**Background**

A regional water authority inspects its drilled wells with a camera probe on a signal cable. Crews wind that cable by hand, which is slow and risks dropping the probe. The authority will tender for a portable powered reel, a winch that lowers and raises the probe. Expected volume is 200 a year.

**Goals**

- Inspect wells to 280 m, standing 6.5 to 10 m from the wellhead pulley.
- Lift 35 kg with the cable fully wound, and raise the probe from full depth within 30 minutes.
- Stepless speed control, up and down.
- Hold the load whenever the reel stops or its supply fails. The crew must then be able to recover the probe without power.
- Let the crew check the drive for wear without removing a guard.

**Constraints**

- Cable: 7.2 mm, six cores, 70 g/m, 5 kN, 26 Ω there and back, wound on no less than 100 mm diameter.
- Probe: 8 kg, 0.3 A at 36 V or more.
- The existing console counts depth at the pulley and has two settable end contacts. Its stand has two legs that need 28 mm bores, 416 mm apart.
- Supply: a vehicle's 12 V outlet, 40 A.
- At most 820 x 600 x 650 mm without loose leads, and 75 kg with cable. One person wheels it; a crew of three lifts it into a van.
- It stands without rocking on ground uneven by 40 mm, and neither slides nor tips at the rated load. Crews carry straps and ground anchors.
- Outdoor use in rain, -10 to 40 °C.
- Drive nips out of reach to ISO 13857, behind guards that need a tool. An emergency stop.
- The maker is a general machine builder with machining, sheet metal, welding and assembly, and suppliers for castings, mouldings, extrusions, plastics, electronics and coatings.

## Design

**What 280 m asks of the drum**

The cable off the drum is 280 m, 3 m of counting error, 10 m of span and 2 m down to the probe's zero: 295 m. About ten turns must stay on the barrel, so I need about 299 m.

A 114.3 mm tube meets the 100 mm limit at 16 cable diameters. With 60 turns a layer (432 mm), nine layers hold 291 m and ten hold 335 m. Ten it is. I set the console's lower contact at 315 m, which still leaves eleven turns.

The outer layer runs at 117 mm radius. 35 kg there asks 343 N x 0.117 m = 40 N m; I design for 43.

**Choices of layout**

| Choice | Taken | Alternative and why it loses |
|---|---|---|
| Drum | 432 wide, ten layers | 245 wide needs 14 layers: 49 N m at the outer layer, and flanges about 370 across |
| Laying the cable | Distance alone: 216 / 6500 is a fleet angle of 1.9° | A level-wind adds a second driven screw across the drum |
| Drive | Worm reducer low in the frame, chain up to the drum | A 50:1 worm on the drum's axis gives 1.33 x 50 x 0.6 = 40 N m, under the 43 needed |
| Shafts | A short one at each end | A through shaft takes up the axis, where the cable is anchored and led to the slip ring |
| Frame | Bolted 30 mm slotted profile | A welded frame needs a jig, and machined slots for chain tension |

The frame is 600 x 410 x 310 mm, 90 mm above the floor. Two 210 mm wheels stand behind and two M8 levelling feet in front.

**From battery to cable**

A 250 W, 1800 rpm motor drives a 50:1 worm, then 19 to 27 teeth of 08B chain: 71:1 in all.

| At the drum | N m |
|---|---|
| Needed | 43 |
| Motor at rating: 1.33 x 71 x 0.57, rounded down | 53 |
| Current limit, 35 A, for a second | 67 |
| Brake: 2 x 71, without friction | 142 |

At 60 % efficiency the worm can run backward, so it can't be trusted to hold. A spring-applied brake on the motor does that whenever current stops.

The chain pulls 43 / 0.0547 = 790 N, about a twentieth of the usual 08B breaking load. The reducer's output carries 43 / 1.42 / 0.95 = 32 N m; its supplier must confirm that, and the short peak of 50.

The drum turns at 25 rpm, so the outer layer runs at 18.6 m/min and all 600 turns come in within 24 minutes.

**A drum that carries its own bending**

Without a through shaft, each hub takes its shaft's bending moment, on the chain side about 50 N m at the rated load and 104 N m at the current limit. Both shafts are therefore pressed into their hubs, 25.045 mm in a 25 H7 bore. Keys carry the torque.

Ten layers wound at 450 N, a margin over the rated 343, squeeze the barrel's 5 mm wall to about 10 x 450 / (7.2 x 5) = 125 MPa, away from the cable's slot, against a yield of 235. At the slot it is higher and still has to be worked out. Its bored ends are backed by welded rings. The cable enters through a slot and a ramp of 25 mm radius.

The flanges are 4 mm sheet with eight pressed ribs and a welded tube rim. They stand 39 mm above the full pack.

**Shutting in a chain that must stay visible**

The drum turns both ways, so all four chain nips run in. A steel guard covers the large sprocket, and a clear PET case covers the rest. The reducer slides 30 mm forward to take up 2 % of wear, so a clear shield travels with it and the reducer plate serves as the case's floor.

Gaps round hubs and shaft are 3 to 3.5 mm. The widest opening, between case and guard, is about 5.5 mm. ISO 13857 then asks 10 mm to the chain. It is 23 mm with a new chain and about 18 mm at full take-up. That is why the guard's band reaches lower than its side: 2 mm less would open 7.5 mm, which asks 20.

**Standing against the pull**

With the cable out, the reel weighs about 41 kg and tips at 41 x 9.81 x 0.2 / 0.49 = 164 N of level pull. No portable frame of this size holds 343 N by weight. Two M8 eye bolts at the heads of the rear posts, 385 mm above the floor, take straps that run back and down to ground anchors. I allow 630 N on one eye, against about 1 kN.

**Pieces, materials and processes at 200 a year**

| Pieces | Material | Process and what it asks |
|---|---|---|
| Posts, rails | 6063-T6 | Sawn profile; square ends, few drilled holes |
| Corner plates, guard | 304 | Laser, with bending or rolling for the guard |
| Flanges | 304, 4 mm | Laser, ribs pressed in one stroke |
| Barrel, rings, hubs, hub discs | S235 | Turned and laser cut; rings faced and hub bores reamed after welding |
| Shafts | C45 | Turned, keyways milled |
| Chain case, shield | PET, 3 mm | Laser, bent hot |
| Reducer plate | 6061-T6, 6 mm | Laser, drilled |
| Stand sockets | 304 tube, 32 x 2 | Sawn, drilled, welded |
| Boxes | 6063-T6 profile, 5052 lids | Sawn, drilled; lids laser cut |

Reducer, brake motor, chain, sprockets, pillow blocks, slip ring, wheels, feet, brackets and switches are bought.

**Wiring**

The larger box holds the motor bridge, speed knob, direction switch and stop button. The bridge brakes the descent into the battery, so the knob works both ways. The stop button cuts the supply of motor, brake and probe together, and the drive doesn't restart until the switch has been put to its middle.

The probe gets 48 V less 0.3 x 26 = 7.8 V, so 40 V arrives. Its cores run through the hollow drum shaft to a six-way slip ring in the smaller box. A plug pair draws out of the shaft's end, so the ring can be changed with the drum full.

**Assembly and service**

Nuts go into the profiles first, then the frame is bolted up. The drive goes in with its plate under the rails, the case is lowered over the small sprocket, and the drum, with the cable's inner end already made off inside it, is set on top. Chain, guard and boxes follow, and the cable is wound last. The chain is oiled and joined with the guard off. The case comes out only after the drum is lifted.

Without power, the crew disconnects battery and motor, puts a cordless drill on the motor's 8 mm hexagon and holds the brake lever open. That takes 43 / (71 x 0.57) = 1.1 N m. At 1500 rpm the whole cable is in after 28 minutes.

**Check against the brief**

| Target | Verdict |
|---|---|
| 280 m | Met: 315 m |
| 35 kg, full drum | Met at the motor: 40 N m of 53; the reducer's rating is to be confirmed |
| Up within 30 minutes | Met: 24 |
| Speed control both ways | To be tested, above all on the descent |
| Hold without supply | Met: 142 N m against 43 |
| Recovery without power | To be tested; someone must hold the lever throughout |
| Wear visible | Met for the chain, through the clear case; wear inside the reducer can't be seen. Its play must be read at the motor's hexagon with the power off, the cable slack and the brake lever held open, as the turn from reversing until the small sprocket is seen to move, against a limit from its supplier |
| Cable on 100 mm or more | Met where it winds: 114.3. At its fixed entry it bends over a 25 mm radius, which the cable's supplier must confirm |
| Probe supply | Met: 40 V |
| Console and stand | Met: end contacts wired in; 28 mm bores, 416 apart |
| 12 V, 40 A | Met: 370 / 12 = 31 A at rating. For a second, motor limit and accessories together draw 35 + 3.3 = 38.3 A, so the limit may stray by 1.7 A at most, which has to be measured; a limit of 39 A would pass 40. The limit of 35 A leaves 67 N m, and a start at full load has to be tested |
| 820 x 600 x 650 | Met as drawn: 732 x 530 x 588; the drum guard has 62 mm left above the drum |
| 75 kg | Met by estimate as drawn: 65, which leaves 10 for drum guard, handle and stronger eyes |
| Wheeling and lifting | Wheeling missed, lifting to be tested: there is no handle, and the front rail takes about 300 N to raise. A plug-in handle reaching 0.4 m ahead of it must bring that to 300 x 0.38 / 0.78 = 146 N; its height, its sockets on the frame and its place when stowed have to be worked out |
| 40 mm uneven ground | Met with one support 40 mm off: 50 mm of foot travel. Missed with two opposite corners high: the feet must then differ by 40 + 40 x 570 / 644 = 75 mm, which needs longer studs and deeper threads in the posts |
| No sliding or tipping | Met only when strapped: about the feet, straps to anchors 1 m back give 343 x 0.385 x 1.42 = 188 N m against the cable's 343 x 0.545 = 187, and the reel's weight comes on top |
| Rain, -10 to 40 °C | To be tested |
| ISO 13857, tool-held guards | Missed at the drum, which is open where the cable meets it. Met at the chain, even at full take-up: about 18 mm against 10 |
| Emergency stop | Met in the circuit: one button drops motor and brake current. How far a descending load runs on must be measured |
| 200 a year | Met: no made piece needs a casting or moulding tool; the flange's ribs need a press tool |

Other weak spots: even winding depends on the crew keeping their distance, and the place where cable meets drum is open. It can draw in a hand: the drum needs a tool-held guard, and a cable slot that keeps fingers out at every layer has to be worked out. A probe that snags near full depth can draw 67 / 0.061 = 1.1 kN for a second. Both straps must be on, and with the cable near one flange most of that pull still falls on one eye, which can then pass its 1 kN. Stronger eyes and fixings must take the whole pull on one strap, slope included; their size has to be worked out.

The model that follows has no drum guard, stronger eyes, handle or longer foot studs yet. It can't be released before these four are settled.

design.py (build123d, millimetres) builds the pieces and their assembly, and ends with product, the parts list, where each made piece names the folder of its shop programs. Its other words: bodies: what moves as one, the first standing still; joins: how the copies of a body hold; joints: a tree, each at 0 in the pose drawn; couples: gears, screws, belts and cables; cables: drawn only; order: each copy with the way it comes from, and how far; show: about six seconds of the product at work; digs: goes into the ground; yearly: how many are made in a year; spec: the ratings, loads, sizes and flows of such a product; drives: what moves each axis; tools: tool points with their payload; unit: two parts of one bought reducer or screw; tolerances: datums, sizes and fits that matter, by piece. Part 1 of 4:

FILE: design.py
"""Motor winch for a water well inspection camera: X along the drum, Y from the feet to the wheels, Z up."""

import math

from build123d import *


# ---- Frame: 30 x 30 profile with 8 mm slots
PROFILE = 30
PROFILE_CORNER = 2
SLOT_MOUTH = 8.2
SLOT_LIP = 2.1
SLOT_WIDE = 16.5
SLOT_SIDE = 4.7  # depth at which the slot starts to narrow
SLOT_DEEP = 9
CORE_BORE = 6.8  # tap size of M8
CORNER_BORE = 4.2
CORNER_BORE_AT = 11.6
FRAME_L = 600
FRAME_D = 410
FRAME_H = 310
FRAME_Z = 90  # underside above the floor
FRAME_TOP = FRAME_Z + FRAME_H
LONG_RAIL = FRAME_L - 2 * PROFILE
END_RAIL = FRAME_D - 2 * PROFILE
POST_X = (FRAME_L - PROFILE) / 2
POST_Y = (FRAME_D - PROFILE) / 2
LOW_Z = FRAME_Z + PROFILE / 2
HIGH_Z = FRAME_TOP - PROFILE / 2
DRIVE_RAIL_X = -110
FOOT_TAP = 74
AXLE_THREAD = 8
AXLE_TAP = 22
PLATE_T = 2
PLATE_LEG = 90
PLATE_HOLES = (45, 75)  # from the corner
PLATE_ROUND = 2
BRACKET_LEG = 35
BRACKET_W = 28
BRACKET_WALL = 4
BRACKET_WEB = 2.5
BRACKET_HOLE_AT = 21
M3_CLEAR = 3.4
M4_CLEAR = 4.5
M6_CLEAR = 6.6
M8_CLEAR = 9
EDGE = 0.5  # chamfer of turned edges
LEAD_IN = 1  # chamfer of spigots and shaft ends

# ---- Sockets for the console stand
SOCKET_X = 208
SOCKET_D = 32
SOCKET_WALL = 2
SOCKET_L = 360  # upper end
REAR_PLATE_T = 3
SOCKET_Y = FRAME_D / 2 + REAR_PLATE_T + SOCKET_D / 2
REAR_PLATE_LEG = 145
REAR_PLATE_HOLES = (45, 130)
BOSS_AT = 338  # clamp boss above the tube's lower end
BOSS_D = 16
BOSS_L = 8
BOSS_SPIGOT = 10
BOSS_HOLE = 10.2
CLAMP_THREAD = 6
CLAMP_PITCH = 1
CLAMP_STUD = 16
SOCKET_FOOT_T = 4  # shuts the tube's lower end
SOCKET_DRAIN = 10

# ---- Tie eyes: eye bolts DIN 580 M8 at the heads of the rear posts, in line with the rails that carry the drum
EYE_THREAD = 8
EYE_PITCH = 1.25
EYE_STUD = 13
EYE_COLLAR = (20, 6)  # diameter, height
EYE_RING = (36, 20)  # outside, inside

# ---- Wheels and feet
WHEEL_D = 2 * LOW_Z
TYRE_W = 38
TYRE_H = 26
RIM_W = 34
RIM_T = 6
SPOKES = 5
WHEEL_HUB_D = 46
WHEEL_HUB_L = 32
WHEEL_BEARING = (15, 32, 9)  # 6002: bore, outside, width
WHEEL_BEARING_SPLIT = 20.4
WHEEL_PRESS = 0.08
AXLE_COLLAR_D = 20
AXLE_COLLAR_L = 6
AXLE_FLANGE = (28, 3)  # spans the post's slot and bears on solid metal
AXLE_D = 14.97  # slides in the 6002 bearings
AXLE_L = AXLE_COLLAR_L + WHEEL_HUB_L + 0.3
AXLE_BORE = 8.5
WHEEL_X = FRAME_L / 2 + AXLE_COLLAR_L + WHEEL_HUB_L / 2
FOOT_D = 90
FOOT_RIM = 7
FOOT_SOLE = 2  # rubber
FOOT_H = 30  # floor to the top of the stud's hexagon
FOOT_STUD = 80
FOOT_THREAD = 8
FOOT_PITCH = 1.25
FOOT_BALL = 12
FOOT_BALL_Z = 17
FOOT_TRAVEL = 50

# ---- Drum
BLOCK_H = 28  # pillow block KP004
BLOCK_L = 100
BLOCK_W = 20
BLOCK_BOLTS = 80
BLOCK_HOLE = 10
BLOCK_THREAD = 8
BLOCK_SCREW = 16
BLOCK_FOOT = 9
BLOCK_R = 27
BLOCK_BODY = 15
BLOCK_BORE = 20
BLOCK_SEAT = 42
BLOCK_RING_D = 28
BLOCK_RING = (-6.5, 14.5)  # the inner ring's ends, from the middle
BLOCK_GRUB_AT = 11
BLOCK_BALLS = (12, 6, 31)  # count, diameter, circle
DRUM_Z = FRAME_TOP + BLOCK_H
DRUM_X = 25
DRUM_W = 432  # between the flanges
FLANGE_D = 320
FLANGE_T = 4  # 140 MPa at the hub disc's edge under ten layers wound at 450 N
HOOP_D = 10
HOOP_WALL = 1.5
HOOP_ARC = 359.9  # its ends are butt-welded
HOOP_R = (FLANGE_D - HOOP_D) / 2
SHEET_D = FLANGE_D - 2 * HOOP_D - 0.2
RIBS = 8
RIB_FROM = 84
RIB_TO = 136
RIB_H = 3.5
RIB_R = 8
RIB_BLEND = 8
BARREL_D = 114.3  # 4 inch tube
BARREL_WALL = 5  # bears ten layers wound under load
BARREL_SEAT = 107  # bored in both ends, for the rings
ENTRY_X = 223  # the cable's way in
ENTRY_W = 8
ENTRY_R = 25  # of its ramp, on which the cable bends at four diameters
ENTRY_LEAN = 24  # the ramp runs out in the winding face this far round from the slot
ENTRY_SINK = 0.1  # its depth there
ENTRY_ARC = 52
ENTRY_SLOT = (-14, 0)  # centres of its ends, across the barrel
RING_D = BARREL_SEAT - 0.4
RING_T = 10
RING_HOLE = 52
RING_SEAT = 9  # depth of its bore for the hub's spigot
RING_BEVEL = 3  # for the weld, which is dressed flush
HUB_BOLTS = 6
HUB_THREAD = 8
HUB_SCREW_L = 25
HUB_SINK = 18.4  # countersinks for ISO 10642 M8: no head stands out of the disc as it turns past the rail
HUB_PCD = 90
HUB_DISC_D = 144
HUB_DISC_T = 8
HUB_D = 60
HUB_L = 8  # outside the disc; the right one ends 9 from its rail
HUB_BORE = 25
HUB_SEAT = 56  # bore of disc, flange and ring
HUB_SPIGOT_D = HUB_SEAT - 0.06
HUB_SPIGOT = HUB_DISC_T + FLANGE_T + 8
HUB_SET_AT = 14  # set screw in the spigot, from the shoulder; the barrel ring shuts it in
SHAFT_D = 28  # tube 28 x 8
SHAFT_BORE = 12
SHAFT_ENDS = (-302, 295)  # the left one reaches into the slip ring box's wall
SHAFT_NOSE_D = 16  # of that end, for the V-ring
V_RING = (3, 5.5, 6.7)  # V-16S: height, length on the shaft, fitted width
V_RING_GRIP = 0.2  # on the shaft, and of its lip on the box
SHAFT_INNER_ENDS = (-80, 226)
SHAFT_FIT = 0.02  # sliding seats lie this much under their bores
HUB_PRESS = 0.045  # H7/s7: each hub alone takes its shaft's bending moment, so that seat lies this much over the bore
SHAFT_DOG = (3, 6)  # slot in the end that turns the slip ring, wholly on the V-ring's dry side: width, depth
ANCHOR_THREAD = 16  # armour gland in the drum shaft's inner end
ANCHOR_PITCH = 1.5
ANCHOR_TAP = 13
ANCHOR_DRILL = 18
ANCHOR = (22, 42, 10)  # flats, length, thread's length
ROTOR_PLUG = (11.5, 29)  # each half of the plug pair in the shaft's bore
ROTOR_PLUG_X = -251  # where they meet
SLACK_COIL = (4.5, 5)  # of the cores behind it: radius, turns
DRUM_KEY = (8, 7, 25)  # DIN 6885: width, height, length
DRUM_KEY_DEEP = 4
HUB_KEY_IN = 14  # its middle from the hub's outer end
HUB_KEYWAY = 15.8  # its floor from the axis
SET_THREAD = 6
SET_L = 10
CABLE_D = 7.2
CABLE_TURNS = 60
CABLE_LAYERS = 10
WELL_DEPTH = 315000  # counted at the wellhead pulley; here the console opens its lower end contact
COUNT_ERROR = 3000  # of that count, 1%
SPAN = 10000  # from the drum to that pulley, at most
PULLEY_DROP = 2000  # from the pulley to the cable head when the count is zeroed, at most
PAY_OUT = WELL_DEPTH + COUNT_ERROR + SPAN + PULLEY_DROP  # of the 335 m, eleven turns then stay on the barrel and 0.6 m inside it
PACK_R = BARREL_D / 2 + CABLE_D / 2 + (CABLE_LAYERS - 1) * CABLE_D * math.cos(math.radians(30))  # middle of the outer layer
DROP_X = 60  # where the cable leaves the pack
DROP_Y = -PACK_R - CABLE_D
HEAD_TOP = 408  # cable head
HEAD_D = 24
HEAD_L = 78
HEAD_INSERT = (13, 8)  # diameter, length
HEAD_SOCKETS = (6, 8, 1.3)  # count, circle, mouth

# ---- Chain drive: ISO 606 08B-1
CHAIN_X = -246
CHAIN_PITCH = 12.7
CHAIN_LINKS = 70
CHAIN_ROLLER = 8.51
CHAIN_INSIDE = 7.75
CHAIN_INNER = 11.3
CHAIN_OUTER = 14.5
CHAIN_PIN = (4.45, 17)
CHAIN_PLATE = 11.8
CHAIN_WAIST = 9.4
DRUM_TEETH = 27
DRIVE_TEETH = 19
TOOTH_W = 7.2
SPROCKET_L = 28
DRUM_SPROCKET_HUB = 70
DRIVE_SPROCKET_HUB = 60
DRIVE_SPROCKET_BORE = 20
DRIVE_KEYWAY = 12.8
GUARD_X = -264
GUARD_W = 31
GUARD_R = 92
GUARD_Z = DRUM_Z + 13  # centre of the arch
GUARD_LOW = FRAME_TOP + 7
GUARD_BAND_LOW = FRAME_TOP + 5  # leaves 5.5 above the chain case's walls
GUARD_T = 3  # of the side, which stands on its own feet
GUARD_BAND_T = 1.5
GUARD_SLOT = 32
GUARD_FOOT_W = 40
GUARD_FOOT_Y = GUARD_R - GUARD_FOOT_W / 2
GUARD_FOOT_END = -294
GUARD_BACK_R = GUARD_R - GUARD_BAND_T - 0.2  # the back lies inside the band and shuts the guard toward the drum
GUARD_BACK_LOW = FRAME_TOP + 2

# ---- Chain case below the guard: clear UV-stabilised PET, so that the chain stays in sight. Heights are from the frame's underside
TAKE_UP = 30  # the reducer slides so far forward, for 2 % of wear in the chain
CASE_X = PROFILE / 2 - POST_X  # its side lies against the left end rails
CASE_T = 3
CASE_BEND = 3  # inside radius
CASE_PLAY = 1.5  # between its back and the guard, and between its back and the shield
CASE_BACK = GUARD_X + GUARD_W + CASE_PLAY - CASE_X  # inner face of its back, from the rails
CASE_WALLS = ((-170, -90), (-25, 90))  # y of the front and the rear wall's middle, below and above
CASE_ENDS = (3, FRAME_H - 0.5)  # of those walls
CASE_LOW = 1  # clear of the reducer plate
CASE_ROOT = 6  # from a wall's middle to the corners of the back
CASE_LIP = 18  # from a wall's middle to the edge of its lip
CASE_TAB = 12  # the lower end of each wall runs straight on, into a notch in the side
CASE_RELIEF = (3, 10.5)  # between tab and lip: width, depth from the rails
CASE_FIT = 0.3  # a side, at the tabs, between the long rails and round the reducer's base
CASE_TOP = DRUM_Z - FRAME_Z  # back and side rise to the drum's axis, past the guard's edges
CASE_TOP_W = 150  # of the back
CASE_TONGUE_W = 2 * GUARD_FOOT_Y - GUARD_FOOT_W - 6  # of the side, between the guard's feet
CASE_HUB_GAP = 3  # round the sprockets' hubs
CASE_SCREWS = ((-115, HIGH_Z - FRAME_Z), (115, HIGH_Z - FRAME_Z), (10, LOW_Z - FRAME_Z))  # y, height
CASE_EAR = PROFILE - 2 * CASE_LOW  # width of the side's bar and ear
CASE_HOLE = 7  # leaves the sheet room to grow in the heat
SHIELD_X = CASE_X + CASE_BACK + CASE_T + CASE_PLAY  # the shield stands on the reducer plate and shuts the slot in the case's back
SHIELD_HOLE = DRIVE_SPROCKET_HUB + 2 * CASE_HUB_GAP
SHIELD_W = SHIELD_HOLE + 2 * TAKE_UP
SHIELD_H = 95
SHIELD_FOOT = 30
SHIELD_SCREWS = (13.6, 94)  # from its face, and apart
SHIELD_THREAD = 3
SHIELD_SCREW_L = 16

# ---- Worm reducer NMRV040, from its output axis
REDUCER_X = -168
REDUCER_RATIO = 50
REDUCER_W = 73
REDUCER_L = 100
REDUCER_BASE = 50
REDUCER_TOP = 71.5
REDUCER_WAIST = 43
REDUCER_FOOT = 6.5
REDUCER_RELIEF = 3  # the cast front lies so far behind its machined faces
REDUCER_HOLES = (60, 70)  # in the base: along X, along Y
REDUCER_FACE_HOLES = (-35, 55)  # in the front: heights
REDUCER_BORE = 18
REDUCER_HOLLOW = (30, 78)
REDUCER_KEYWAY = 11.8
REDUCER_PILOT = (60, 2)  # machined ring round each output: diameter, height
REDUCER_FINS = (50, 2, 6.5)  # three on each side, along the worm: length, thickness, pitch
REDUCER_PADS = (15, 24, 1.5)  # machined corners of the top: width, length, height
OUTPUT_SEAL = (30, 52)
WORM_Z = 40
CAP_D = 40
SEAL_GRIP = 0.7  # a side, of a lip on its shaft
REDUCER_FLANGE_Y = 80  # the motor's seat
OUT_Z = FRAME_Z + REDUCER_BASE
OUT_COLLAR_D = 26
OUT_KEY = (6, 6, 50)
OUT_KEY_DEEP = 3.5
SPROCKET_KEY = (6, 6, 20)
CIRCLIP = (17, 1.3, 1.2)  # DIN 471 18: groove diameter, groove width, ring thickness
BED_T = 6  # plate under the reducer
BED_W = 112
BED_OVER = 12
BED_SCREWS = 84
BED_FLOOR_L = 192  # of its tongues, which floor the chain case over the whole take-up

# ---- Brake motor: permanent magnet, 104 frame, 12 V, 250 W, 1800 rpm
MOTOR_FLANGE = 104
MOTOR_FLANGE_T = 10
MOTOR_PCD = 120
MOTOR_SPIGOT = 94
MOTOR_D = 90
MOTOR_L = 160
MOTOR_SHAFT = (14, 32)
MOTOR_KEY = (5, 5, 20)
MOTOR_LEAD_AT = 128  # its socket, from the flange
MOTOR_BOSS = (28, 3)
MOTOR_SOCKET = (23, 14)  # M23 x 1
MOTOR_PLUG = (25, 26, 48)  # angled: diameter, height of the bend, arm
MOTOR_PLUG_RING = (28, 13, 10)  # diameter, length, thread's length
BRAKE = (76, 32)  # spring-applied, 2 N m
BRAKE_BORE = 10
BRAKE_DISC = (57, 5.5)
BRAKE_HUB = (18, 14)
BRAKE_PLATE_T = 4
BRAKE_GAP = 0.1  # each side of the disc, released
BRAKE_POSTS = (66, 6)  # circle, diameter
BRAKE_COVER = (84, 33.5, 1.5)  # diameter, length, wall
RELEASE_LEAN = 30  # of the brake's hand release from upright, away from the stand socket
RELEASE_LEVER = (100, 14, 4)  # reach from the axis, width, thickness
RELEASE_RODS = (56, 4)  # they draw the brake's plate back: distance, diameter
RELEASE_HOLE = 5.2
RELEASE_HEEL = 7  # the lever tips on its heels, this far below the rods
RELEASE_SWING = 6  # degrees
RELEASE_PLAY = 1.2  # between the lever and the rods' nuts while the coil holds the plate back
WINDING_HEX = (8, 12)  # the motor's second shaft end, for an 8 mm socket: flats, length
WINDING_NECK = (20, 16, 8)  # of the brake cover, round that end: M20 x 1.5, bore, length
WINDING_CAP = (26, 16, 2)  # diameter, length, floor
MOTOR_RPM = 1800
MOTOR_WATTS = 250
MOTOR_AMPS = 28
LIMIT_AMPS = 35  # the board lets no more through; with 3 A of accessories it stays under the outlet's 40 A
EFFICIENCY = 0.6 * 0.95  # worm, chain

# ---- Boxes: lengths of stock enclosure profile, with end plates
BOX_X = -FRAME_L / 2  # both lie against the top left rail
BOX_WALL = 2.5
BOX_CORNER = 3
BOX_GROOVE = 0.5  # depth of the groove in the outer side
LID_T = 3  # keeps the slip ring box's gasket squeezed between its screws
CONTROL_LID_T = 3  # bows under 0.1 between its screws on the foam
FOAM_T = 3  # closed-cell EPDM under the control box's lids
FOAM_GAP = 2  # squeezed by a third
GASKET_T = 1
GASKET_GAP = 0.8  # squeezed
GASKET_W = 7.5
GASKET_HOLE = 2.5  # grips the lid screw
GASKET_GRIP = 0.4  # by this much a gasket's hole is smaller than its machine screw
CONTROL_LID_OUT = FOAM_GAP + CONTROL_LID_T
PORT_IN = 4.5  # screw ports, from the outside
PORT_D = 2.3
PORT_BOSS = 6
PORT_SLIT = 1
CONTROL_BOX = (62, 110, 157)
CONTROL_Y = 100
CONTROL_Z = 237
CONTROL_GROOVE = (11, 25)  # from the box's middle
HANGER = (115, 114, 3)  # plate between the control box and the rear post: width, height, thickness
HANGER_AT = (145.5, 332)  # y, z of its middle
HANGER_SCREW_ZS = (287, 377)
HANGER_RIVETS = [(y, z) for y in (100, 130) for z in (287, 355)]
RIVET = (4.8, 9.5, 1.4, 6.5, 4.5)  # ISO 15973: body, head, its height, set end, its length
RIVET_HOLE = 4.9
RING_BOX = (55, 62, 97)
RING_BOX_Z = FRAME_TOP - PROFILE + GASKET_GAP
RING_BOX_GROOVE = (-22, -6)
RING_FLOOR_T = 3  # this plate carries the box
RING_TAB_HOLES = (-18, 18)
TAB_L = 27
BOARD = (104, 156.6, 1.6)
BOARD_X = BOX_X - HANGER[2] - 10  # its underside
BOARD_RIB = (3, 2)  # ribs of the card slots: height, thickness
BOARD_PLAY = 0.2
# Middles of the pins of the board's sockets, from its centre: toward the front, and upward
TERMINALS = {"supply": (22, -52), "motor": (34, 1), "brake": (44, -50), "link": (8, -68.5), "stop": (-8, 8), "direction": (-8, -2), "speed": (6, -4), "buttons": (-10, -68.5)}
TERMINAL_PITCH = 10.9  # XT90
TERMINAL_MOUTH = (24.5, 5)  # ahead of the pins, above the board
SOCKET_H = 7
KNOB_AT = (92, 273)  # y, z on the outer side
SWITCH_AT = (-342, 331)  # x, z on the rear
BUTTONS_AT = {"probe": (-342, 308), "override": (-342, 288)}  # x, z on the rear
STOP_AT = (-345, 367)  # x, z on the rear
INLET_AT = (-334, 263)  # x, z on the rear
OUTLET_AT = (-338, 68)  # x, y of the motor lead's gland in the floor
LINK_AT = (-338, 102)  # x, y of the link lead's socket in the floor
DRAIN_AT = (-352, 132)  # x, y of the weep hole in the floor
DRAIN_D = 3
LINK_FLANGE = (20, 4)  # M12 A panel socket
LINK_TAIL = (16, 15)
LINK_NUT = (19, 3)
LINK_THREAD = (12, 8.5)
LINK_RING = 5.5
LINK_PLUG = (19, 17.5, 29)  # angled: diameter, height of the bend, arm
SUPPLY_D = 10  # 2 x 4 mm2
MOTOR_LEAD_D = 11  # 2 x 4 and 2 x 0.5 mm2
CORE_D = 3.8
RING_GLAND_AT = (-320, 11)  # its body stands inside the box
SLIP_D = 22  # capsule slip ring
SLIP_L = 30
SLIP_FLANGE = (44, 2.5)
SLIP_PCD = 35
SLIP_SCREW = 4
SLIP_HOLE = 18
SLIP_STUB = (10, 11)  # floats in the shaft's bore: diameter, length inside
PORT_FLANGE = 27  # console socket
PORT_FLANGE_T = 2
PORT_SCREWS = 20
PORT_SCREW = 3
PORT_BODY = 16
HOLDER_AT = (-282, 325, 0)  # fuse holder in the supply lead
HOLDER = (50, 42, 18)
PLUG_AT = (HOLDER_AT[0], 400, 0)  # battery plug
PLUG = (37, 48, 16)

# ---- Standard parts
HAMMER_NUT = (7.8, 16, 4.2)
HAMMER_NUT_BEVEL = 1.8
HAMMER_NUT_NECK = 1.6
SLOT_NUT_L = 18
FLANGE_BOLT = (13, 8.1, 18, 1.2)  # DIN 6921 M8: flats, height, flange, its rim
COUNTERSUNK_HEAD = (17.92, 5)  # ISO 10642 M8: head, key
SOCKET_HEAD = {6: (10, 5), 8: (13, 6)}  # ISO 4762: head, key
BUTTON_HEAD = {3: (5.7, 1.65, 2), 4: (7.6, 2.2, 2.5), 6: (10.5, 3.3, 4)}  # ISO 7380: head, height, key
WASHER_T = 1.6
WASHER = (6.4, 12)  # ISO 7089 M6: bore, outside
SMALL_WASHER = (3.2, 7, 0.5)  # ISO 7089 M3: bore, outside, thickness
NYLOC = {3: (5.5, 2.4, 4), 4: (7, 3.2, 5), 6: (10, 5.2, 7), 8: (13, 6.8, 9.2)}  # ISO 10511: flats, hexagon, height
SEAL_WASHER = (7.2, 22, 0.8)  # bore, outside, thickness
SEAL_RUBBER = (5.8, 2, 1.6)  # bonded under it: bore, thickness, squeezed
BUSH_NUT_AT = BOX_WALL + SEAL_RUBBER[2] + SEAL_WASHER[2]
BUSH_NUT_H = 2
LARGE_WASHER = (8.4, 24, 2)  # ISO 7093 M8: bore, outside, thickness
LOCK_NUT_H = 4
POT_D = 16.5
POT_DEPTH = 8.5
POT_BUSH = (7, 7)
POT_SHAFT = (6, 20)
POT_FLAT = (4.5, 10)
POT_HOLE = 7.3
POT_TAB = 7.8
POT_TAB_HOLE = 3
KNOB = (20, 16)
KNOB_SCREW = (3, 5)  # set screw on the shaft's flat
KNOB_SCREW_AT = 6
KNOB_LIFT = 7.5  # its underside above the potentiometer's seat
SWITCH_BUSH = (6, 9)
SWITCH_CASE = (13.2, 7.9, 9.7)
SWITCH_PIVOT = 6.9
SWITCH_HOLE = 6.2
BUTTON_D = 12  # sealed push buttons, M12 x 0.75
BUTTON_PITCH = 0.75
BUTTON_HOLE = 12.2
BUTTON_BEZEL = (14, 1.5)  # diameter, height
BUTTON_CAP = (9, 2.8, 0.3)  # diameter, height, rise above the bezel
BUTTON_TRAVEL = 1.5
BUTTON_BARREL = 12
BUTTON_DEEP = 18
BUTTON_TABS = 5  # their length and distance
BUTTON_NUT = (14, 3)
STOP_D = 16
STOP_COLLAR = (20, 5)
STOP_HEAD = (30, 14)
STOP_RISE = 27
STOP_BARREL = 9.5
STOP_DEEP = 28
STOP_NUT_H = 4
GLAND_D = 16
POWER_GLAND_D = 20
GLAND_PITCH = 1.5
GLAND = {16: (19, 23, 10, 7.5), 20: (25, 27, 13, 9)}  # flats, height, bore, thread's length
GLAND_NUT = {16: (22, 5), 20: (26, 6)}
PANEL_HOLE = 16.5  # for the small gland, stop button and sockets
POWER_HOLE = 20.5
STAR_D = 32
STAR_H = 21

X, Y, Z = Vector(1, 0, 0), Vector(0, 1, 0), Vector(0, 0, 1)
UP = (Align.CENTER, Align.CENTER, Align.MIN)
DOWN = (Align.CENTER, Align.CENTER, Align.MAX)
SIDES = (-1, 1)

# ---- Sizes that follow from those above
FLANGE_XS = [DRUM_X + s * DRUM_W / 2 for s in SIDES]  # the flanges' inner faces
SHOULDER_X = POST_X - BLOCK_RING[1]
V_RING_X = BOX_X + V_RING[2]  # the shoulder behind it
HUB_INNER_XS = [x + s * (FLANGE_T + HUB_DISC_T - HUB_SPIGOT) for x, s in zip(FLANGE_XS, SIDES)]
SPROCKET_MID_X = CHAIN_X + (SPROCKET_L - TOOTH_W) / 2
SPROCKET_SCREW_AT = SPROCKET_L / 2
DRUM_KEY_XS = [SPROCKET_MID_X, *[x + s * (HUB_SPIGOT + HUB_L - HUB_KEY_IN) for x, s in zip(HUB_INNER_XS, SIDES)]]
OUT_START = CHAIN_X - TOOTH_W / 2
OUT_COLLAR = (OUT_START + SPROCKET_L, REDUCER_X - REDUCER_HOLLOW[1] / 2)
OUT_GROOVE = REDUCER_X + REDUCER_HOLLOW[1] / 2
OUT_END = OUT_GROOVE + 5
CONTROL_X = BOX_X - HANGER[2] - CONTROL_BOX[0] / 2
RING_BOX_X = BOX_X - RING_BOX[0] / 2
RATIO = REDUCER_RATIO * DRUM_TEETH / DRIVE_TEETH
DRUM_TORQUE = MOTOR_WATTS / (MOTOR_RPM * math.pi / 30) * RATIO * EFFICIENCY


def pitch_radius(teeth):
    return CHAIN_PITCH / 2 / math.sin(math.pi / teeth)


def chain_centres():
    """The distance between the sprockets at which the chain closes."""
    centres = DRUM_Z - OUT_Z
    for _ in range(6):
        lean = math.asin((pitch_radius(DRUM_TEETH) - pitch_radius(DRIVE_TEETH)) / centres)
        wrapped = DRUM_TEETH * (0.5 + lean / math.pi) + DRIVE_TEETH * (0.5 - lean / math.pi)
        centres = (CHAIN_LINKS - wrapped) * CHAIN_PITCH / 2 / math.cos(lean)
    return centres


OUT_Y = -math.sqrt(chain_centres() ** 2 - (DRUM_Z - OUT_Z) ** 2)


def polar(radius, degrees):
    return Vector(radius, 0).rotate(Axis.Z, degrees)


def chain_pins():
    """The chain's pins as (y, z) from the drum's axis, the first on top of the drum sprocket."""
    large, small, out = pitch_radius(DRUM_TEETH), pitch_radius(DRIVE_TEETH), Vector(OUT_Y, OUT_Z - DRUM_Z)
    toward, spread = math.degrees(math.atan2(out.Y, out.X)) % 360, math.degrees(math.acos((large - small) / out.length))
    front, rear = toward - spread, toward + spread
    run = out.length * math.sin(math.radians(spread)) / CHAIN_PITCH
    leaves = (front - 90) * DRUM_TEETH / 360
    returns = leaves + run + 2 * spread * DRIVE_TEETH / 360
    pins = []
    for k in range(CHAIN_LINKS):
        if k < leaves:
            pins.append(polar(large, 90 + k * 360 / DRUM_TEETH))
        elif k < leaves + run:
            pins.append(polar(large, front) + polar((k - leaves) * CHAIN_PITCH, front + 90))
        elif k < returns:
            pins.append(out + polar(small, front + (k - leaves - run) * 360 / DRIVE_TEETH))
        elif k < returns + run:
            pins.append(out + polar(small, rear) + polar((k - returns) * CHAIN_PITCH, rear + 90))
        else:
            pins.append(polar(large, 90 + (k - CHAIN_LINKS) * 360 / DRUM_TEETH))
    return pins


def turned(*points):
    """The half section through (radius, z) points, for a revolve about Z."""
    with BuildSketch(Plane.XZ, mode=Mode.PRIVATE) as section:
        with BuildLine():
            Polyline(*points, close=True)
        make_face()
    return section.sketch


def ring(bore, outside, length):
    with BuildPart(mode=Mode.PRIVATE) as part:
        Cylinder(outside / 2, length, align=UP)
        Cylinder(bore / 2, length, align=UP, mode=Mode.SUBTRACT)
    return part.part


def hexagon(across, low, high):
    """A hexagon with turned corners, from z = low to high."""
    corner, edge = across / math.sqrt(3), 0.06 * across
    with BuildPart(mode=Mode.PRIVATE) as part:
        revolve(turned((0, low), (corner - edge, low), (corner + 0.1, low + edge), (corner + 0.1, high - edge), (corner - edge, high), (0, high)), Axis.Z)
        with BuildSketch(Plane.XY.offset(low)):
            RegularPolygon(corner, 6)
        extrude(amount=high - low, mode=Mode.INTERSECT)
    return part.part


# ======== Frame


def profile_section():
    face, floor = PROFILE / 2, SLOT_WIDE / 2 - (SLOT_DEEP - SLOT_SIDE)
    half = [(face, SLOT_MOUTH / 2), (face - SLOT_LIP, SLOT_MOUTH / 2), (face - SLOT_LIP, SLOT_WIDE / 2), (face - SLOT_SIDE, SLOT_WIDE / 2), (face - SLOT_DEEP, floor)]
    with BuildSketch(mode=Mode.PRIVATE) as section:
        RectangleRounded(PROFILE, PROFILE, PROFILE_CORNER)
        with PolarLocations(0, 4):
            Polygon(*half, *[(u, -v) for u, v in reversed(half)], align=None, mode=Mode.SUBTRACT)
        Circle(CORE_BORE / 2, mode=Mode.SUBTRACT)
        with GridLocations(2 * CORNER_BORE_AT, 2 * CORNER_BORE_AT, 2, 2):
            Circle(CORNER_BORE / 2, mode=Mode.SUBTRACT)
    return section.sketch


def make_front_post():
    with BuildPart() as post:
        extrude(profile_section(), FRAME_H)
        Cylinder(FOOT_THREAD / 2, FOOT_TAP, align=UP, mode=Mode.SUBTRACT)  # M8 for the foot
    return post.part


def make_rear_post():
    with BuildPart() as post:
        extrude(profile_section(), FRAME_H)
        with Locations(Plane.YZ.shift_origin((0, 0, PROFILE / 2))):
            Cylinder(AXLE_BORE / 2, PROFILE, mode=Mode.SUBTRACT)  # for the axle bolt
    return post.part


def make_long_rail():
    with BuildPart() as rail:
        extrude(profile_section(), LONG_RAIL)
    return rail.part


def make_axle_rail():
    with BuildPart() as rail:
        extrude(profile_section(), LONG_RAIL)
        with Locations((0, 0, 0), (0, 0, LONG_RAIL - AXLE_TAP)):
            Cylinder(AXLE_THREAD / 2, AXLE_TAP, align=UP, mode=Mode.SUBTRACT)  # M8 for the axle bolts
    return rail.part


def make_end_rail():
    with BuildPart() as rail:
        extrude(profile_section(), END_RAIL)
    return rail.part


def angle_holes(along_x):
    return [(x, PROFILE / 2) for x in along_x] + [(PROFILE / 2, y) for y in PLATE_HOLES]


def angle_plate(leg, holes, thickness, corner_hole=None):
    with BuildPart() as plate:
        with BuildSketch() as flat:
            Rectangle(leg, PROFILE, align=Align.MIN)
            Rectangle(PROFILE, PLATE_LEG, align=Align.MIN)
            fillet(flat.vertices(), PLATE_ROUND)
            with Locations(*angle_holes(holes)):
                Circle(M6_CLEAR / 2, mode=Mode.SUBTRACT)
            if corner_hole:
                with Locations((PROFILE / 2, PROFILE / 2)):
                    Circle(corner_hole / 2, mode=Mode.SUBTRACT)
        extrude(amount=thickness / 2, both=True)
    return plate.part


def make_corner_plate():
    return angle_plate(PLATE_LEG, PLATE_HOLES, PLATE_T)


def make_rear_plate():
    """A corner plate with a longer leg, to which a stand socket is welded. In the upper two, a tie eye passes through the corner."""
    return angle_plate(REAR_PLATE_LEG, REAR_PLATE_HOLES, REAR_PLATE_T, M8_CLEAR)


def make_tie_eye():
    """Its collar seats at z = 0, and its ring lies in the plane of the strap's pull."""
    (collar, high), (outside, inside) = EYE_COLLAR, EYE_RING
    wire = (outside - inside) / 2
    with BuildPart() as eye:
        add(shank(EYE_THREAD, EYE_STUD))
        revolve(turned((0, 0), (collar / 2, 0), (collar / 2, 0.45 * high), (0.28 * wire, high), (0, high)), Axis.Z)
        with Locations(Location((0, 0, outside / 2 + EDGE), (90, 0, 0))):
            Torus((outside - wire) / 2, wire / 2)
    return eye.part


def make_corner_bracket():
    with BuildPart() as bracket:
        with BuildSketch():
            Polygon((0, 0), (BRACKET_LEG, 0), (BRACKET_LEG, BRACKET_WALL + 1), (BRACKET_WALL + 1, BRACKET_LEG), (0, BRACKET_LEG), align=None)
        extrude(amount=BRACKET_W / 2, both=True)
        with Locations((BRACKET_WALL, BRACKET_WALL)):
            Box(BRACKET_LEG, BRACKET_LEG, BRACKET_W - 2 * BRACKET_WEB, align=(Align.MIN, Align.MIN, Align.CENTER), mode=Mode.SUBTRACT)
        with Locations(Location((BRACKET_HOLE_AT, 0, 0), (90, 0, 0)), Location((0, BRACKET_HOLE_AT, 0), (0, 90, 0))):
            Cylinder(M6_CLEAR / 2, 2 * BRACKET_WALL, mode=Mode.SUBTRACT)
    return bracket.part


def make_stand_socket():
    with BuildPart() as tube:
        add(ring(SOCKET_D - 2 * SOCKET_WALL, SOCKET_D, SOCKET_L))
        with Locations(Location((0, 0, BOSS_AT), (-90, 0, 0))):
            Cylinder(BOSS_HOLE / 2, SOCKET_D, align=UP, mode=Mode.SUBTRACT)
    return tube.part


def make_socket_foot():
    """The stand's leg seats on it."""
    with BuildPart() as foot:
        with BuildSketch():
            Circle(SOCKET_D / 2)
            Circle(SOCKET_DRAIN / 2, mode=Mode.SUBTRACT)
        extrude(amount=SOCKET_FOOT_T)
    return foot.part


BOSS_PROFILE = [(BOSS_SPIGOT / 2 - EDGE, -SOCKET_WALL), (BOSS_SPIGOT / 2, EDGE - SOCKET_WALL), (BOSS_SPIGOT / 2, 0), (BOSS_D / 2, 0), (BOSS_D / 2, BOSS_L)]


def make_clamp_boss():
    with BuildPart() as boss:
        revolve(turned((CLAMP_THREAD / 2, -SOCKET_WALL), *BOSS_PROFILE, (CLAMP_THREAD / 2, BOSS_L)), Axis.Z)
    return boss.part


def make_star_knob():
    with BuildPart() as knob:
        with BuildSketch(Plane.XY.offset(10)) as star:
            Circle(STAR_D / 2)
            with PolarLocations(STAR_D * 0.56, 7):
                Circle(STAR_D * 0.15, mode=Mode.SUBTRACT)
            fillet(star.vertices(), 2)
        extrude(amount=STAR_H - 10)
        with Locations((0, 0, STAR_H - STAR_D * 0.9)):
            Sphere(STAR_D * 0.9, mode=Mode.INTERSECT)
        Cylinder(6, 10, align=UP)
        Cylinder(3.5, 13, align=UP, mode=Mode.SUBTRACT)
    return knob.part


def make_star_knob_stud():
    with BuildPart() as stud:
        Cylinder(3.5, 13, align=UP)
        add(shank(CLAMP_THREAD, CLAMP_STUD))
    return stud.part


# ======== Wheels and feet


SLEEVE_PROFILE = [(AXLE_D / 2 - EDGE, AXLE_L), (AXLE_D / 2, AXLE_L - EDGE), (AXLE_D / 2, AXLE_COLLAR_L), (AXLE_COLLAR_D / 2 - EDGE, AXLE_COLLAR_L), (AXLE_COLLAR_D / 2, AXLE_COLLAR_L - EDGE),
                  (AXLE_COLLAR_D / 2, AXLE_FLANGE[1]), (AXLE_FLANGE[0] / 2 - EDGE, AXLE_FLANGE[1]), (AXLE_FLANGE[0] / 2, AXLE_FLANGE[1] - EDGE), (AXLE_FLANGE[0] / 2, 0)]


def make_axle_sleeve():
    with BuildPart() as sleeve:
        revolve(turned((AXLE_BORE / 2, AXLE_L), *SLEEVE_PROFILE, (AXLE_BORE / 2, 0)), Axis.Z)
    return sleeve.part


def make_wheel_centre():
    rim = WHEEL_D / 2 - TYRE_H
    with BuildPart() as centre:
        with BuildSketch() as face:
            Circle(rim - RIM_T)
            Circle(WHEEL_HUB_D / 2, mode=Mode.SUBTRACT)
            with PolarLocations(0, SPOKES):
                Polygon((0, -11), (rim, -6), (rim, 6), (0, 11), align=None, mode=Mode.SUBTRACT)
            fillet(face.vertices(), 4)
        windows = extrude(amount=RIM_W, both=True, mode=Mode.PRIVATE)
        half = [(0, WHEEL_HUB_L / 2), (WHEEL_HUB_D / 2 - 3, WHEEL_HUB_L / 2), (WHEEL_HUB_D / 2 + 2, WHEEL_HUB_L / 2 - 3), (rim - RIM_T - 3, 8), (rim - RIM_T + 2, RIM_W / 2), (rim, RIM_W / 2)]
        revolve(turned(*half, *[(r, -z) for r, z in reversed(half)]), Axis.Z)
        add(windows, mode=Mode.SUBTRACT)
        Cylinder(WHEEL_BEARING[1] / 2 - 2, WHEEL_HUB_L, mode=Mode.SUBTRACT)
        with Locations(*[(0, 0, s * (WHEEL_HUB_L - WHEEL_BEARING[2]) / 2) for s in SIDES]):
            Cylinder((WHEEL_BEARING[1] - WHEEL_PRESS) / 2, WHEEL_BEARING[2], mode=Mode.SUBTRACT)
    return centre.part


def make_tyre():
    rim, crown = WHEEL_D / 2 - TYRE_H, WHEEL_D / 2 - TYRE_W / 2
    with BuildPart() as tyre:
        with BuildSketch(Plane.XZ):
            with BuildLine():
                ThreePointArc((crown, TYRE_W / 2), (WHEEL_D / 2, 0), (crown, -TYRE_W / 2))
                Polyline((crown, -TYRE_W / 2), (rim, -RIM_W / 2), (rim, RIM_W / 2), (crown, TYRE_W / 2))
            make_face()
        revolve(axis=Axis.Z)
    return tyre.part


def make_wheel_bearing_outer():
    return ring(WHEEL_BEARING_SPLIT + 0.1, WHEEL_BEARING[1], WHEEL_BEARING[2])


def make_wheel_bearing_inner():
    return ring(WHEEL_BEARING[0], WHEEL_BEARING_SPLIT, WHEEL_BEARING[2])


def make_foot_stud():
    with BuildPart() as stud:
        with Locations((0, 0, FOOT_BALL_Z)):
            Sphere(FOOT_BALL / 2)
            Cylinder(3.5, FOOT_H - FOOT_BALL_Z, align=UP)
        add(hexagon(10, FOOT_H - 5, FOOT_H))
        with Locations(Location((0, 0, FOOT_H), (180, 0, 0))):
            add(shank(FOOT_THREAD, FOOT_STUD))
    return stud.part


def make_foot_pad():
    top = FOOT_BALL_Z + 3
    with BuildPart() as pad:
        with BuildSketch(Plane.XZ):
            with BuildLine():
                Polyline((11, top - 3), (9, top), (0, top), (0, FOOT_SOLE), (FOOT_D / 2, FOOT_SOLE), (FOOT_D / 2, FOOT_RIM - 2))
                RadiusArc((FOOT_D / 2, FOOT_RIM - 2), (FOOT_D / 2 - 3, FOOT_RIM + 1), -4)
                RadiusArc((FOOT_D / 2 - 3, FOOT_RIM + 1), (11, top - 3), -150)
            make_face()
        revolve(axis=Axis.Z)
        with Locations((0, 0, FOOT_BALL_Z)):
            Sphere(FOOT_BALL / 2 + 0.05, mode=Mode.SUBTRACT)
    return pad.part


def make_foot_sole():
    with BuildPart() as sole:
        Cylinder(FOOT_D / 2 - 1, FOOT_SOLE, align=UP)
    return sole.part


# ======== Drum


def rib_width():
    """Half the width of a rib where it blends into the flange."""
    return math.sqrt((RIB_R + RIB_BLEND) ** 2 - (RIB_R + RIB_BLEND - RIB_H) ** 2)


def rib():
    """One pressed rib along X, one sheet thick."""
    crown, blend = Vector(0, RIB_H - RIB_R), Vector(rib_width(), RIB_BLEND)
    way = (blend - crown).normalized()
    with BuildPart(mode=Mode.PRIVATE) as bead:
        with BuildSketch(Plane.YZ) as half:
            with BuildLine():
                for lift in (0, FLANGE_T):
                    RadiusArc((0, RIB_H + lift), crown + way * (RIB_R + lift), RIB_R + lift)
                    RadiusArc(crown + way * (RIB_R + lift), (blend.X, lift), lift - RIB_BLEND)
                Line((0, RIB_H), (0, RIB_H + FLANGE_T))
                Line((blend.X, 0), (blend.X, FLANGE_T))
            make_face()
        revolve(half.sketch, Axis.Z, 180)
        extrude(half.sketch, (RIB_TO - RIB_FROM) / 2, dir=X)
        extrude(mirror(half.sketch, Plane.XZ, mode=Mode.PRIVATE), (RIB_TO - RIB_FROM) / 2, dir=X)
        mirror(about=Plane.YZ.offset((RIB_TO - RIB_FROM) / 2))
    return bead.part


def ribbed_disc(d):
    bead = rib()
    with BuildPart() as disc:
        with BuildSketch():
            Circle(d / 2)
            with PolarLocations((RIB_FROM + RIB_TO) / 2, RIBS):
                SlotCenterToCenter(RIB_TO - RIB_FROM, 2 * rib_width(), mode=Mode.SUBTRACT)
        extrude(amount=FLANGE_T)
        with PolarLocations(RIB_FROM, RIBS):
            add(bead)
    return disc.part


HUB_HOLES = [polar(HUB_PCD / 2, (k + 0.5) * 360 / HUB_BOLTS) for k in range(HUB_BOLTS)]


def hub_holes():
    with BuildSketch(mode=Mode.PRIVATE) as holes:
        Circle(HUB_SEAT / 2 + 0.1)
        with Locations(*HUB_HOLES):
            Circle(M8_CLEAR / 2)
    return holes.sketch


def make_flange():
    with BuildPart() as flange:
        add(ribbed_disc(SHEET_D))
        extrude(hub_holes(), FLANGE_T, mode=Mode.SUBTRACT)
    return flange.part


def make_flange_hoop():
    with BuildPart() as hoop:
        with BuildSketch(Plane.XZ):
            with Locations((HOOP_R, 0)):
                Circle(HOOP_D / 2)
                Circle(HOOP_D / 2 - HOOP_WALL, mode=Mode.SUBTRACT)
        revolve(axis=Axis.Z, revolution_arc=HOOP_ARC)
    return hoop.part


ENTRY_CENTRE = polar(BARREL_D / 2 - ENTRY_SINK - ENTRY_R, ENTRY_LEAN)
SEAT_PROFILE = [(BARREL_SEAT / 2 + EDGE, DRUM_W / 2), (BARREL_SEAT / 2, DRUM_W / 2 - EDGE), (BARREL_SEAT / 2, DRUM_W / 2 - RING_T), (BARREL_D / 2 - BARREL_WALL, DRUM_W / 2 - RING_T)]


def make_barrel():
    """The cable comes up through a slot and over a round-bottomed ramp, which meets the winding face at a tangent."""
    half = [*reversed(SEAT_PROFILE), (BARREL_D / 2, DRUM_W / 2)]
    bend = Axis(ENTRY_CENTRE + Z * (ENTRY_X - DRUM_X), -Z)
    with BuildPart() as barrel:
        revolve(turned(*half, *[(r, -z) for r, z in reversed(half)]), Axis.Z)
        with BuildSketch(Plane.YZ):
            with Locations((sum(ENTRY_SLOT) / 2, bend.position.Z)):
                SlotCenterToCenter(ENTRY_SLOT[1] - ENTRY_SLOT[0], ENTRY_W)
        extrude(amount=BARREL_D, mode=Mode.SUBTRACT)
        with BuildSketch(Plane(bend.position, x_dir=polar(1, ENTRY_LEAN), z_dir=polar(1, ENTRY_LEAN - 90))):
            with Locations((ENTRY_R + ENTRY_W, 0)):
                SlotOverall(2 * ENTRY_W, ENTRY_W)
        revolve(axis=bend, revolution_arc=ENTRY_ARC, mode=Mode.SUBTRACT)
    return barrel.part


RING_BORE = [(HUB_SEAT / 2 + EDGE, 0), (HUB_SEAT / 2, -EDGE), (HUB_SEAT / 2, -RING_SEAT), (RING_HOLE / 2, -RING_SEAT)]
RING_RIM = [(RING_D / 2 - RING_BEVEL, 0), (RING_D / 2, -RING_BEVEL), (RING_D / 2, -RING_T)]


def make_barrel_ring():
    with BuildPart() as disc:
        revolve(turned(*RING_BORE, (RING_HOLE / 2, -RING_T), *reversed(RING_RIM)), Axis.Z)
        with Locations(*HUB_HOLES):
            Cylinder(HUB_THREAD / 2, RING_T, align=DOWN, mode=Mode.SUBTRACT)
    return disc.part


def make_hub_disc():
    with BuildPart() as disc:
        Cylinder(HUB_DISC_D / 2, HUB_DISC_T, align=UP)
        extrude(hub_holes(), HUB_DISC_T, mode=Mode.SUBTRACT)
        with Locations(*[hole + Z * HUB_DISC_T for hole in HUB_HOLES]):
            Cone(M8_CLEAR / 2, HUB_SINK / 2, (HUB_SINK - M8_CLEAR) / 2, align=DOWN, mode=Mode.SUBTRACT)
    return disc.part


HUB_BORE_PROFILE = [(HUB_BORE / 2 + EDGE, -HUB_SPIGOT), (HUB_BORE / 2, EDGE - HUB_SPIGOT), (HUB_BORE / 2, HUB_L)]
HUB_SPIGOT_PROFILE = [(HUB_SPIGOT_D / 2 - LEAD_IN, -HUB_SPIGOT), (HUB_SPIGOT_D / 2, LEAD_IN - HUB_SPIGOT), (HUB_SPIGOT_D / 2, 0), (HUB_D / 2, 0)]
HUB_BODY_PROFILE = [(HUB_D / 2 - LEAD_IN, HUB_L), (HUB_D / 2, HUB_L - LEAD_IN)]

def make_hub():
    """Its shoulder lies on the hub disc at z = 0; the spigot centres flange and barrel."""
    with BuildPart() as hub:
        revolve(turned(*HUB_SPIGOT_PROFILE, *reversed(HUB_BODY_PROFILE), *reversed(HUB_BORE_PROFILE)), Axis.Z)
        Box(HUB_KEYWAY, DRUM_KEY[0], 2 * (HUB_SPIGOT + HUB_L), align=(Align.MIN, Align.CENTER, Align.CENTER), mode=Mode.SUBTRACT)
        with Locations(Location((HUB_KEYWAY - 1, 0, -HUB_SET_AT), (0, 90, 0))):
            Cylinder(SET_THREAD / 2, HUB_D, align=UP, mode=Mode.SUBTRACT)  # M6 set screw on the key
    return hub.part


def drum_shaft_profile(side):
    """(radius, z) along one of the drum's two shafts, from the tip to the end inside the barrel; z runs as X does in the product."""
    tip, hub, inner = SHAFT_ENDS[side > 0], HUB_INNER_XS[side > 0], SHAFT_INNER_ENDS[side > 0]
    journal, seat, tight = (BLOCK_BORE - SHAFT_FIT) / 2, (HUB_BORE - SHAFT_FIT) / 2, (HUB_BORE + HUB_PRESS) / 2
    shoulder, end, face = side * SHOULDER_X, tip if side > 0 else V_RING_X, hub + side * (HUB_SPIGOT + HUB_L)
    nose = [] if side > 0 else [(SHAFT_NOSE_D / 2 - EDGE, tip), (SHAFT_NOSE_D / 2, tip + EDGE), (SHAFT_NOSE_D / 2, end)]
    return [*nose, (journal - LEAD_IN, end), (journal, end - side * LEAD_IN), (journal, shoulder), (seat - EDGE, shoulder), (seat, shoulder - side * EDGE),
            (seat, face + side * LEAD_IN), (tight, face), (tight, hub), (SHAFT_D / 2, hub), (SHAFT_D / 2, inner + side * EDGE), (SHAFT_D / 2 - EDGE, inner)]


def drum_keyways(places):
    with BuildSketch(Plane.YZ.offset(HUB_BORE / 2 - DRUM_KEY_DEEP), mode=Mode.PRIVATE) as keyways:
        with Locations(*[(0, x) for x in places]):
            SlotOverall(DRUM_KEY[2], DRUM_KEY[0], rotation=90)
    return keyways.sketch


def make_stub_shaft():
    with BuildPart() as shaft:
        revolve(turned((0, SHAFT_ENDS[1]), *drum_shaft_profile(1), (0, SHAFT_INNER_ENDS[1])), Axis.Z)
        extrude(drum_keyways(DRUM_KEY_XS[2:]), SHAFT_D, dir=X, mode=Mode.SUBTRACT)
    return shaft.part


def make_drum_shaft():
    """Hollow: it carries the sprocket, holds the cable's anchor and leads the cores to the slip ring."""
    bore, tip, inner, core = SHAFT_BORE / 2, SHAFT_ENDS[0], SHAFT_INNER_ENDS[0], (ANCHOR_THREAD - ANCHOR_PITCH) / 2
    with BuildPart() as shaft:
        centre = [(bore, tip + LEAD_IN), (bore + LEAD_IN * math.tan(math.radians(30)), tip)]
        tapped = [(ANCHOR_THREAD / 2, inner), (ANCHOR_THREAD / 2, inner - ANCHOR_TAP), (core, inner - ANCHOR_TAP), (core, inner - ANCHOR_DRILL), (bore, inner - ANCHOR_DRILL - (core - bore) / math.tan(math.radians(59)))]
        revolve(turned(*centre, *drum_shaft_profile(-1), *tapped), Axis.Z)
        extrude(drum_keyways(DRUM_KEY_XS[:2]), SHAFT_D, dir=X, mode=Mode.SUBTRACT)
        with BuildSketch(Plane.YZ):
            with Locations((0, SHAFT_ENDS[0])):
                SlotOverall(2 * SHAFT_DOG[1], SHAFT_DOG[0], rotation=90)
        extrude(amount=SHAFT_D, mode=Mode.SUBTRACT)
    return shaft.part


def make_v_ring():
    """Stretched on the drum shaft's nose, with its back on the shoulder at z = 0; its lip runs on the slip ring box and keeps water from slot, bore and plug pair."""
    (high, body, wide), shaft = V_RING, SHAFT_NOSE_D / 2
    bore, rim = shaft - V_RING_GRIP, shaft + high
    with BuildPart() as seal:
        revolve(turned((bore, 0), (shaft + high / 2, 0), (rim, body - 1.5), (shaft + 0.8, body - 0.8), (rim, wide - 0.5), (rim - 0.3, wide + V_RING_GRIP), (bore, body)), Axis.Z)
    return seal.part


def make_cable_anchor():
    """An armour gland: its cone clamps the cable's aramid braid, and its seal on the jacket shuts the shaft's bore."""
    # Body, cone, seal and nuts are one solid
    across, length, threaded = ANCHOR
    with BuildPart() as anchor:
        add(shank(ANCHOR_THREAD, threaded))
        Cylinder(across / 2 - 1, length, align=UP)
        chamfer(anchor.edges().sort_by(Axis.Z)[-1], 2)
        for low, high in ((0, 6), (12, 24), (29, 39)):
            add(hexagon(across, low, high))
        Cylinder(CABLE_D / 2, 3 * length, mode=Mode.SUBTRACT)
    return anchor.part


def plug_half():
    """It mates at z = 0, and its leads leave at the far end."""
    # Its contacts and key are not drawn
    with BuildPart() as half:
        Cylinder(ROTOR_PLUG[0] / 2, ROTOR_PLUG[1], align=UP)
        chamfer(half.edges().sort_by(Axis.Z)[-1], 2)
    return half.part


def make_rotor_plug():
    return plug_half()


def make_cable_socket():
    return plug_half()


def make_wound_cable():
    # The ten layers are one solid
    tops = [Vector(PACK_R, (k - (CABLE_TURNS - 1) / 2) * CABLE_D) for k in range(CABLE_TURNS)]
    valley, end = PACK_R + 1, CABLE_TURNS * CABLE_D / 2
    with BuildPart() as pack:
        with BuildSketch(Plane.XZ):
            with BuildLine():
                for top in tops:
                    ThreePointArc((valley, top.Y - CABLE_D / 2), (PACK_R + CABLE_D / 2, top.Y), (valley, top.Y + CABLE_D / 2))
                Polyline((valley, end), (BARREL_D / 2, end), (BARREL_D / 2, -end), (valley, -end))
            make_face()
        revolve(axis=Axis.Z)
    return pack.part


def make_cable_head():
    """The probe's connector, potted on the cable's end, which comes in at z = 0."""
    r, bore, face = HEAD_D / 2, HEAD_INSERT[0] / 2, HEAD_INSERT[1] - HEAD_L
    with BuildPart() as head:
        revolve(turned((0, 0), (4.5, 0), (7, -22), (r - 2, -26), (r - 2, -50), (r, -51), (r, face + 1), (r - 1, face), (8, face), (8, -HEAD_L), (bore, -HEAD_L), (bore, face), (0, face)), Axis.Z)
        with Locations((0, 0, -60)), PolarLocations(r + 0.6, 12):
            Cylinder(1.4, 16, mode=Mode.SUBTRACT)  # grip of the coupling nut
    return head.part


def make_cable_head_insert():
    """The insulator that fills the head's sleeve. The cable is the live side, so it has the sockets, 2 mm behind its face at z = 0, and the probe has the pins."""
    # The contacts in the holes are not drawn
    (d, length), (count, circle, mouth) = HEAD_INSERT, HEAD_SOCKETS
    with BuildPart() as insert:
        Cylinder(d / 2, length, align=UP)
        with PolarLocations(circle / 2, count):
            Cylinder(mouth / 2, length - 1, align=UP, mode=Mode.SUBTRACT)
        with Locations((0, d / 2)):
            Box(2, 2, length - 1, align=UP, mode=Mode.SUBTRACT)  # keyway
    return insert.part


def make_pillow_block_housing():
    with BuildPart() as housing:
        with BuildSketch():
            RectangleRounded(BLOCK_L, BLOCK_W, 5)
        extrude(amount=BLOCK_FOOT)
        fillet(housing.edges().group_by(Axis.Z)[-1], 1)
        with BuildSketch(Plane.XZ):
            with Locations((0, BLOCK_H)):
                Circle(BLOCK_R)
            Polygon((-BLOCK_R - 3, BLOCK_FOOT / 2), (BLOCK_R + 3, BLOCK_FOOT / 2), (BLOCK_R, BLOCK_H), (-BLOCK_R, BLOCK_H), align=None)
        extrude(amount=BLOCK_BODY / 2, both=True)
        with Locations((0, 0, BLOCK_H)):
            Sphere(BLOCK_SEAT / 2 + 0.03, mode=Mode.SUBTRACT)  # the insert swivels in this seat
        with BuildSketch():
            with GridLocations(BLOCK_BOLTS, 0, 2, 1):
                Circle(BLOCK_HOLE / 2)
        extrude(amount=BLOCK_FOOT, mode=Mode.SUBTRACT)
    return housing.part


def make_pillow_block_outer_ring():
    with BuildPart() as outer:
        Sphere(BLOCK_SEAT / 2)
        Cylinder(BLOCK_SEAT, 12, mode=Mode.INTERSECT)
        Cylinder(BLOCK_RING_D / 2 + 0.05, 12, mode=Mode.SUBTRACT)
        Torus(BLOCK_BALLS[2] / 2, BLOCK_BALLS[1] / 2 + 0.03, mode=Mode.SUBTRACT)  # raceway
        with Locations((0, 0, -6), (0, 0, 6)):
            Cylinder(BLOCK_SEAT / 2 - 3, 2, mode=Mode.SUBTRACT)  # the seals lie a little deep
    return outer.part


def make_pillow_block_inner_ring():
    with BuildPart() as inner:
        with Locations((0, 0, BLOCK_RING[0])):
            add(ring(BLOCK_BORE, BLOCK_RING_D, BLOCK_RING[1] - BLOCK_RING[0]))
        with PolarLocations(BLOCK_BALLS[2] / 2, BLOCK_BALLS[0], 15):
            Sphere(BLOCK_BALLS[1] / 2)
        with Locations(Location((0, 0, BLOCK_GRUB_AT), (0, 90, 0))):
            Cylinder(2.5, BLOCK_RING_D, align=UP, mode=Mode.SUBTRACT)  # M5 grub screw
    return inner.part


# ======== Chain drive


def sprocket(teeth, hub, bore, key, keyway):
    """The teeth are centred on z = 0; a tooth gap, the keyway and its set screw lie toward +X."""
    pitch, seat, flank = pitch_radius(teeth), 0.505 * CHAIN_ROLLER, 0.12 * CHAIN_ROLLER * (teeth + 2)
    tips, span = pitch + 0.3 * CHAIN_ROLLER, 70 - 45 / teeth
    root, side, thick = tips - CHAIN_PITCH / 2, 0.13 * CHAIN_PITCH, TOOTH_W / 2
    with BuildPart() as wheel:
        revolve(turned((bore / 2, -thick), (root, -thick), (tips, side - thick), (tips, thick - side), (root, thick), (hub / 2, thick), (hub / 2, SPROCKET_L - thick), (bore / 2, SPROCKET_L - thick)), Axis.Z)
        with BuildSketch(mode=Mode.PRIVATE) as gap:
            with BuildLine():
                floor = CenterArc((pitch, 0), seat, 180 - span, 2 * span)
                upper = JernArc(floor @ 0, -(floor % 0), flank, math.degrees(7.5 / flank))
                lower = JernArc(floor @ 1, floor % 1, flank, -math.degrees(7.5 / flank))
                Line(upper @ 1, lower @ 1)
            make_face()
        with BuildSketch():
            with PolarLocations(0, teeth):
                add(gap.sketch)
        extrude(amount=thick, both=True, mode=Mode.SUBTRACT)
        Box(keyway, key, 3 * SPROCKET_L, align=(Align.MIN, Align.CENTER, Align.CENTER), mode=Mode.SUBTRACT)
        with Locations(Location((keyway - 1, 0, SPROCKET_SCREW_AT), (0, 90, 0))):
            Cylinder(SET_THREAD / 2, hub / 2, align=UP, mode=Mode.SUBTRACT)
    return wheel.part


def make_drum_sprocket():
    return sprocket(DRUM_TEETH, DRUM_SPROCKET_HUB, HUB_BORE, DRUM_KEY[0], HUB_KEYWAY)


def make_drive_sprocket():
    return sprocket(DRIVE_TEETH, DRIVE_SPROCKET_HUB, DRIVE_SPROCKET_BORE, SPROCKET_KEY[0], DRIVE_KEYWAY)


def make_chain():
    # Links, pins and rollers are one solid
    pins = chain_pins()
    links = [Location((p + q) / 2, math.degrees(math.atan2(q.Y - p.Y, q.X - p.X))) for p, q in zip(pins, pins[1:] + pins[:1])]
    with BuildSketch() as plate:
        SlotCenterToCenter(CHAIN_PITCH, CHAIN_PLATE)
        with GridLocations(0, CHAIN_WAIST + CHAIN_PITCH, 1, 2):
            Circle(CHAIN_PITCH / 2, mode=Mode.SUBTRACT)
    with BuildPart() as chain:
        for places, low, high in ((links[::2], CHAIN_INSIDE, CHAIN_INNER), (links[1::2], CHAIN_INNER + 0.1, CHAIN_OUTER)):
            with BuildSketch(Plane.XY.offset(low / 2), Plane.XY.offset(-high / 2)):
                with Locations(*places):
                    add(plate.sketch)
            extrude(amount=(high - low) / 2)
        with Locations(*pins):
            Cylinder(CHAIN_ROLLER / 2, CHAIN_INSIDE)
            Cylinder(CHAIN_PIN[0] / 2, CHAIN_PIN[1])
    return chain.part


def guard_outline(radius=GUARD_R, low=GUARD_LOW, slot=GUARD_SLOT):
    """The guard's side or back, from the centre of its arch."""
    with BuildSketch(mode=Mode.PRIVATE) as side:
        Circle(radius)
        split(bisect_by=Plane.XZ, keep=Keep.BOTTOM)
        Rectangle(2 * radius, GUARD_Z - low, align=(Align.CENTER, Align.MAX))
        with Locations((0, DRUM_Z - GUARD_Z - slot)):
            SlotCenterToCenter(2 * slot, slot, rotation=90, mode=Mode.SUBTRACT)  # drops over the shaft or hub
    return side.sketch


def make_guard_side():
    """Its outer face lies at z = 0, and two feet are bent outward onto the rail."""
    floor, reach = FRAME_TOP - GUARD_Z, GUARD_FOOT_END - GUARD_X
    with BuildPart() as side:
        extrude(guard_outline(), GUARD_T)
        with BuildSketch(*[Plane.YZ.offset(s * GUARD_FOOT_Y) for s in SIDES]):
            with BuildLine():
                outer = FilletPolyline((GUARD_LOW - GUARD_Z, GUARD_T), (floor, GUARD_T), (floor, reach), radius=2 * GUARD_T)
                inner = FilletPolyline((GUARD_LOW - GUARD_Z, 0), (floor + GUARD_T, 0), (floor + GUARD_T, reach), radius=GUARD_T)
                Line((GUARD_LOW - GUARD_Z, GUARD_T), (GUARD_LOW - GUARD_Z, 0))
                Line((floor, reach), (floor + GUARD_T, reach))
            make_face()
        extrude(amount=GUARD_FOOT_W / 2, both=True)
        with Locations(*[Location((s * GUARD_FOOT_Y, floor, -POST_X - GUARD_X), (90, 0, 0)) for s in SIDES]):
            Cylinder(M6_CLEAR / 2, 4 * GUARD_T, mode=Mode.SUBTRACT)
    return side.part
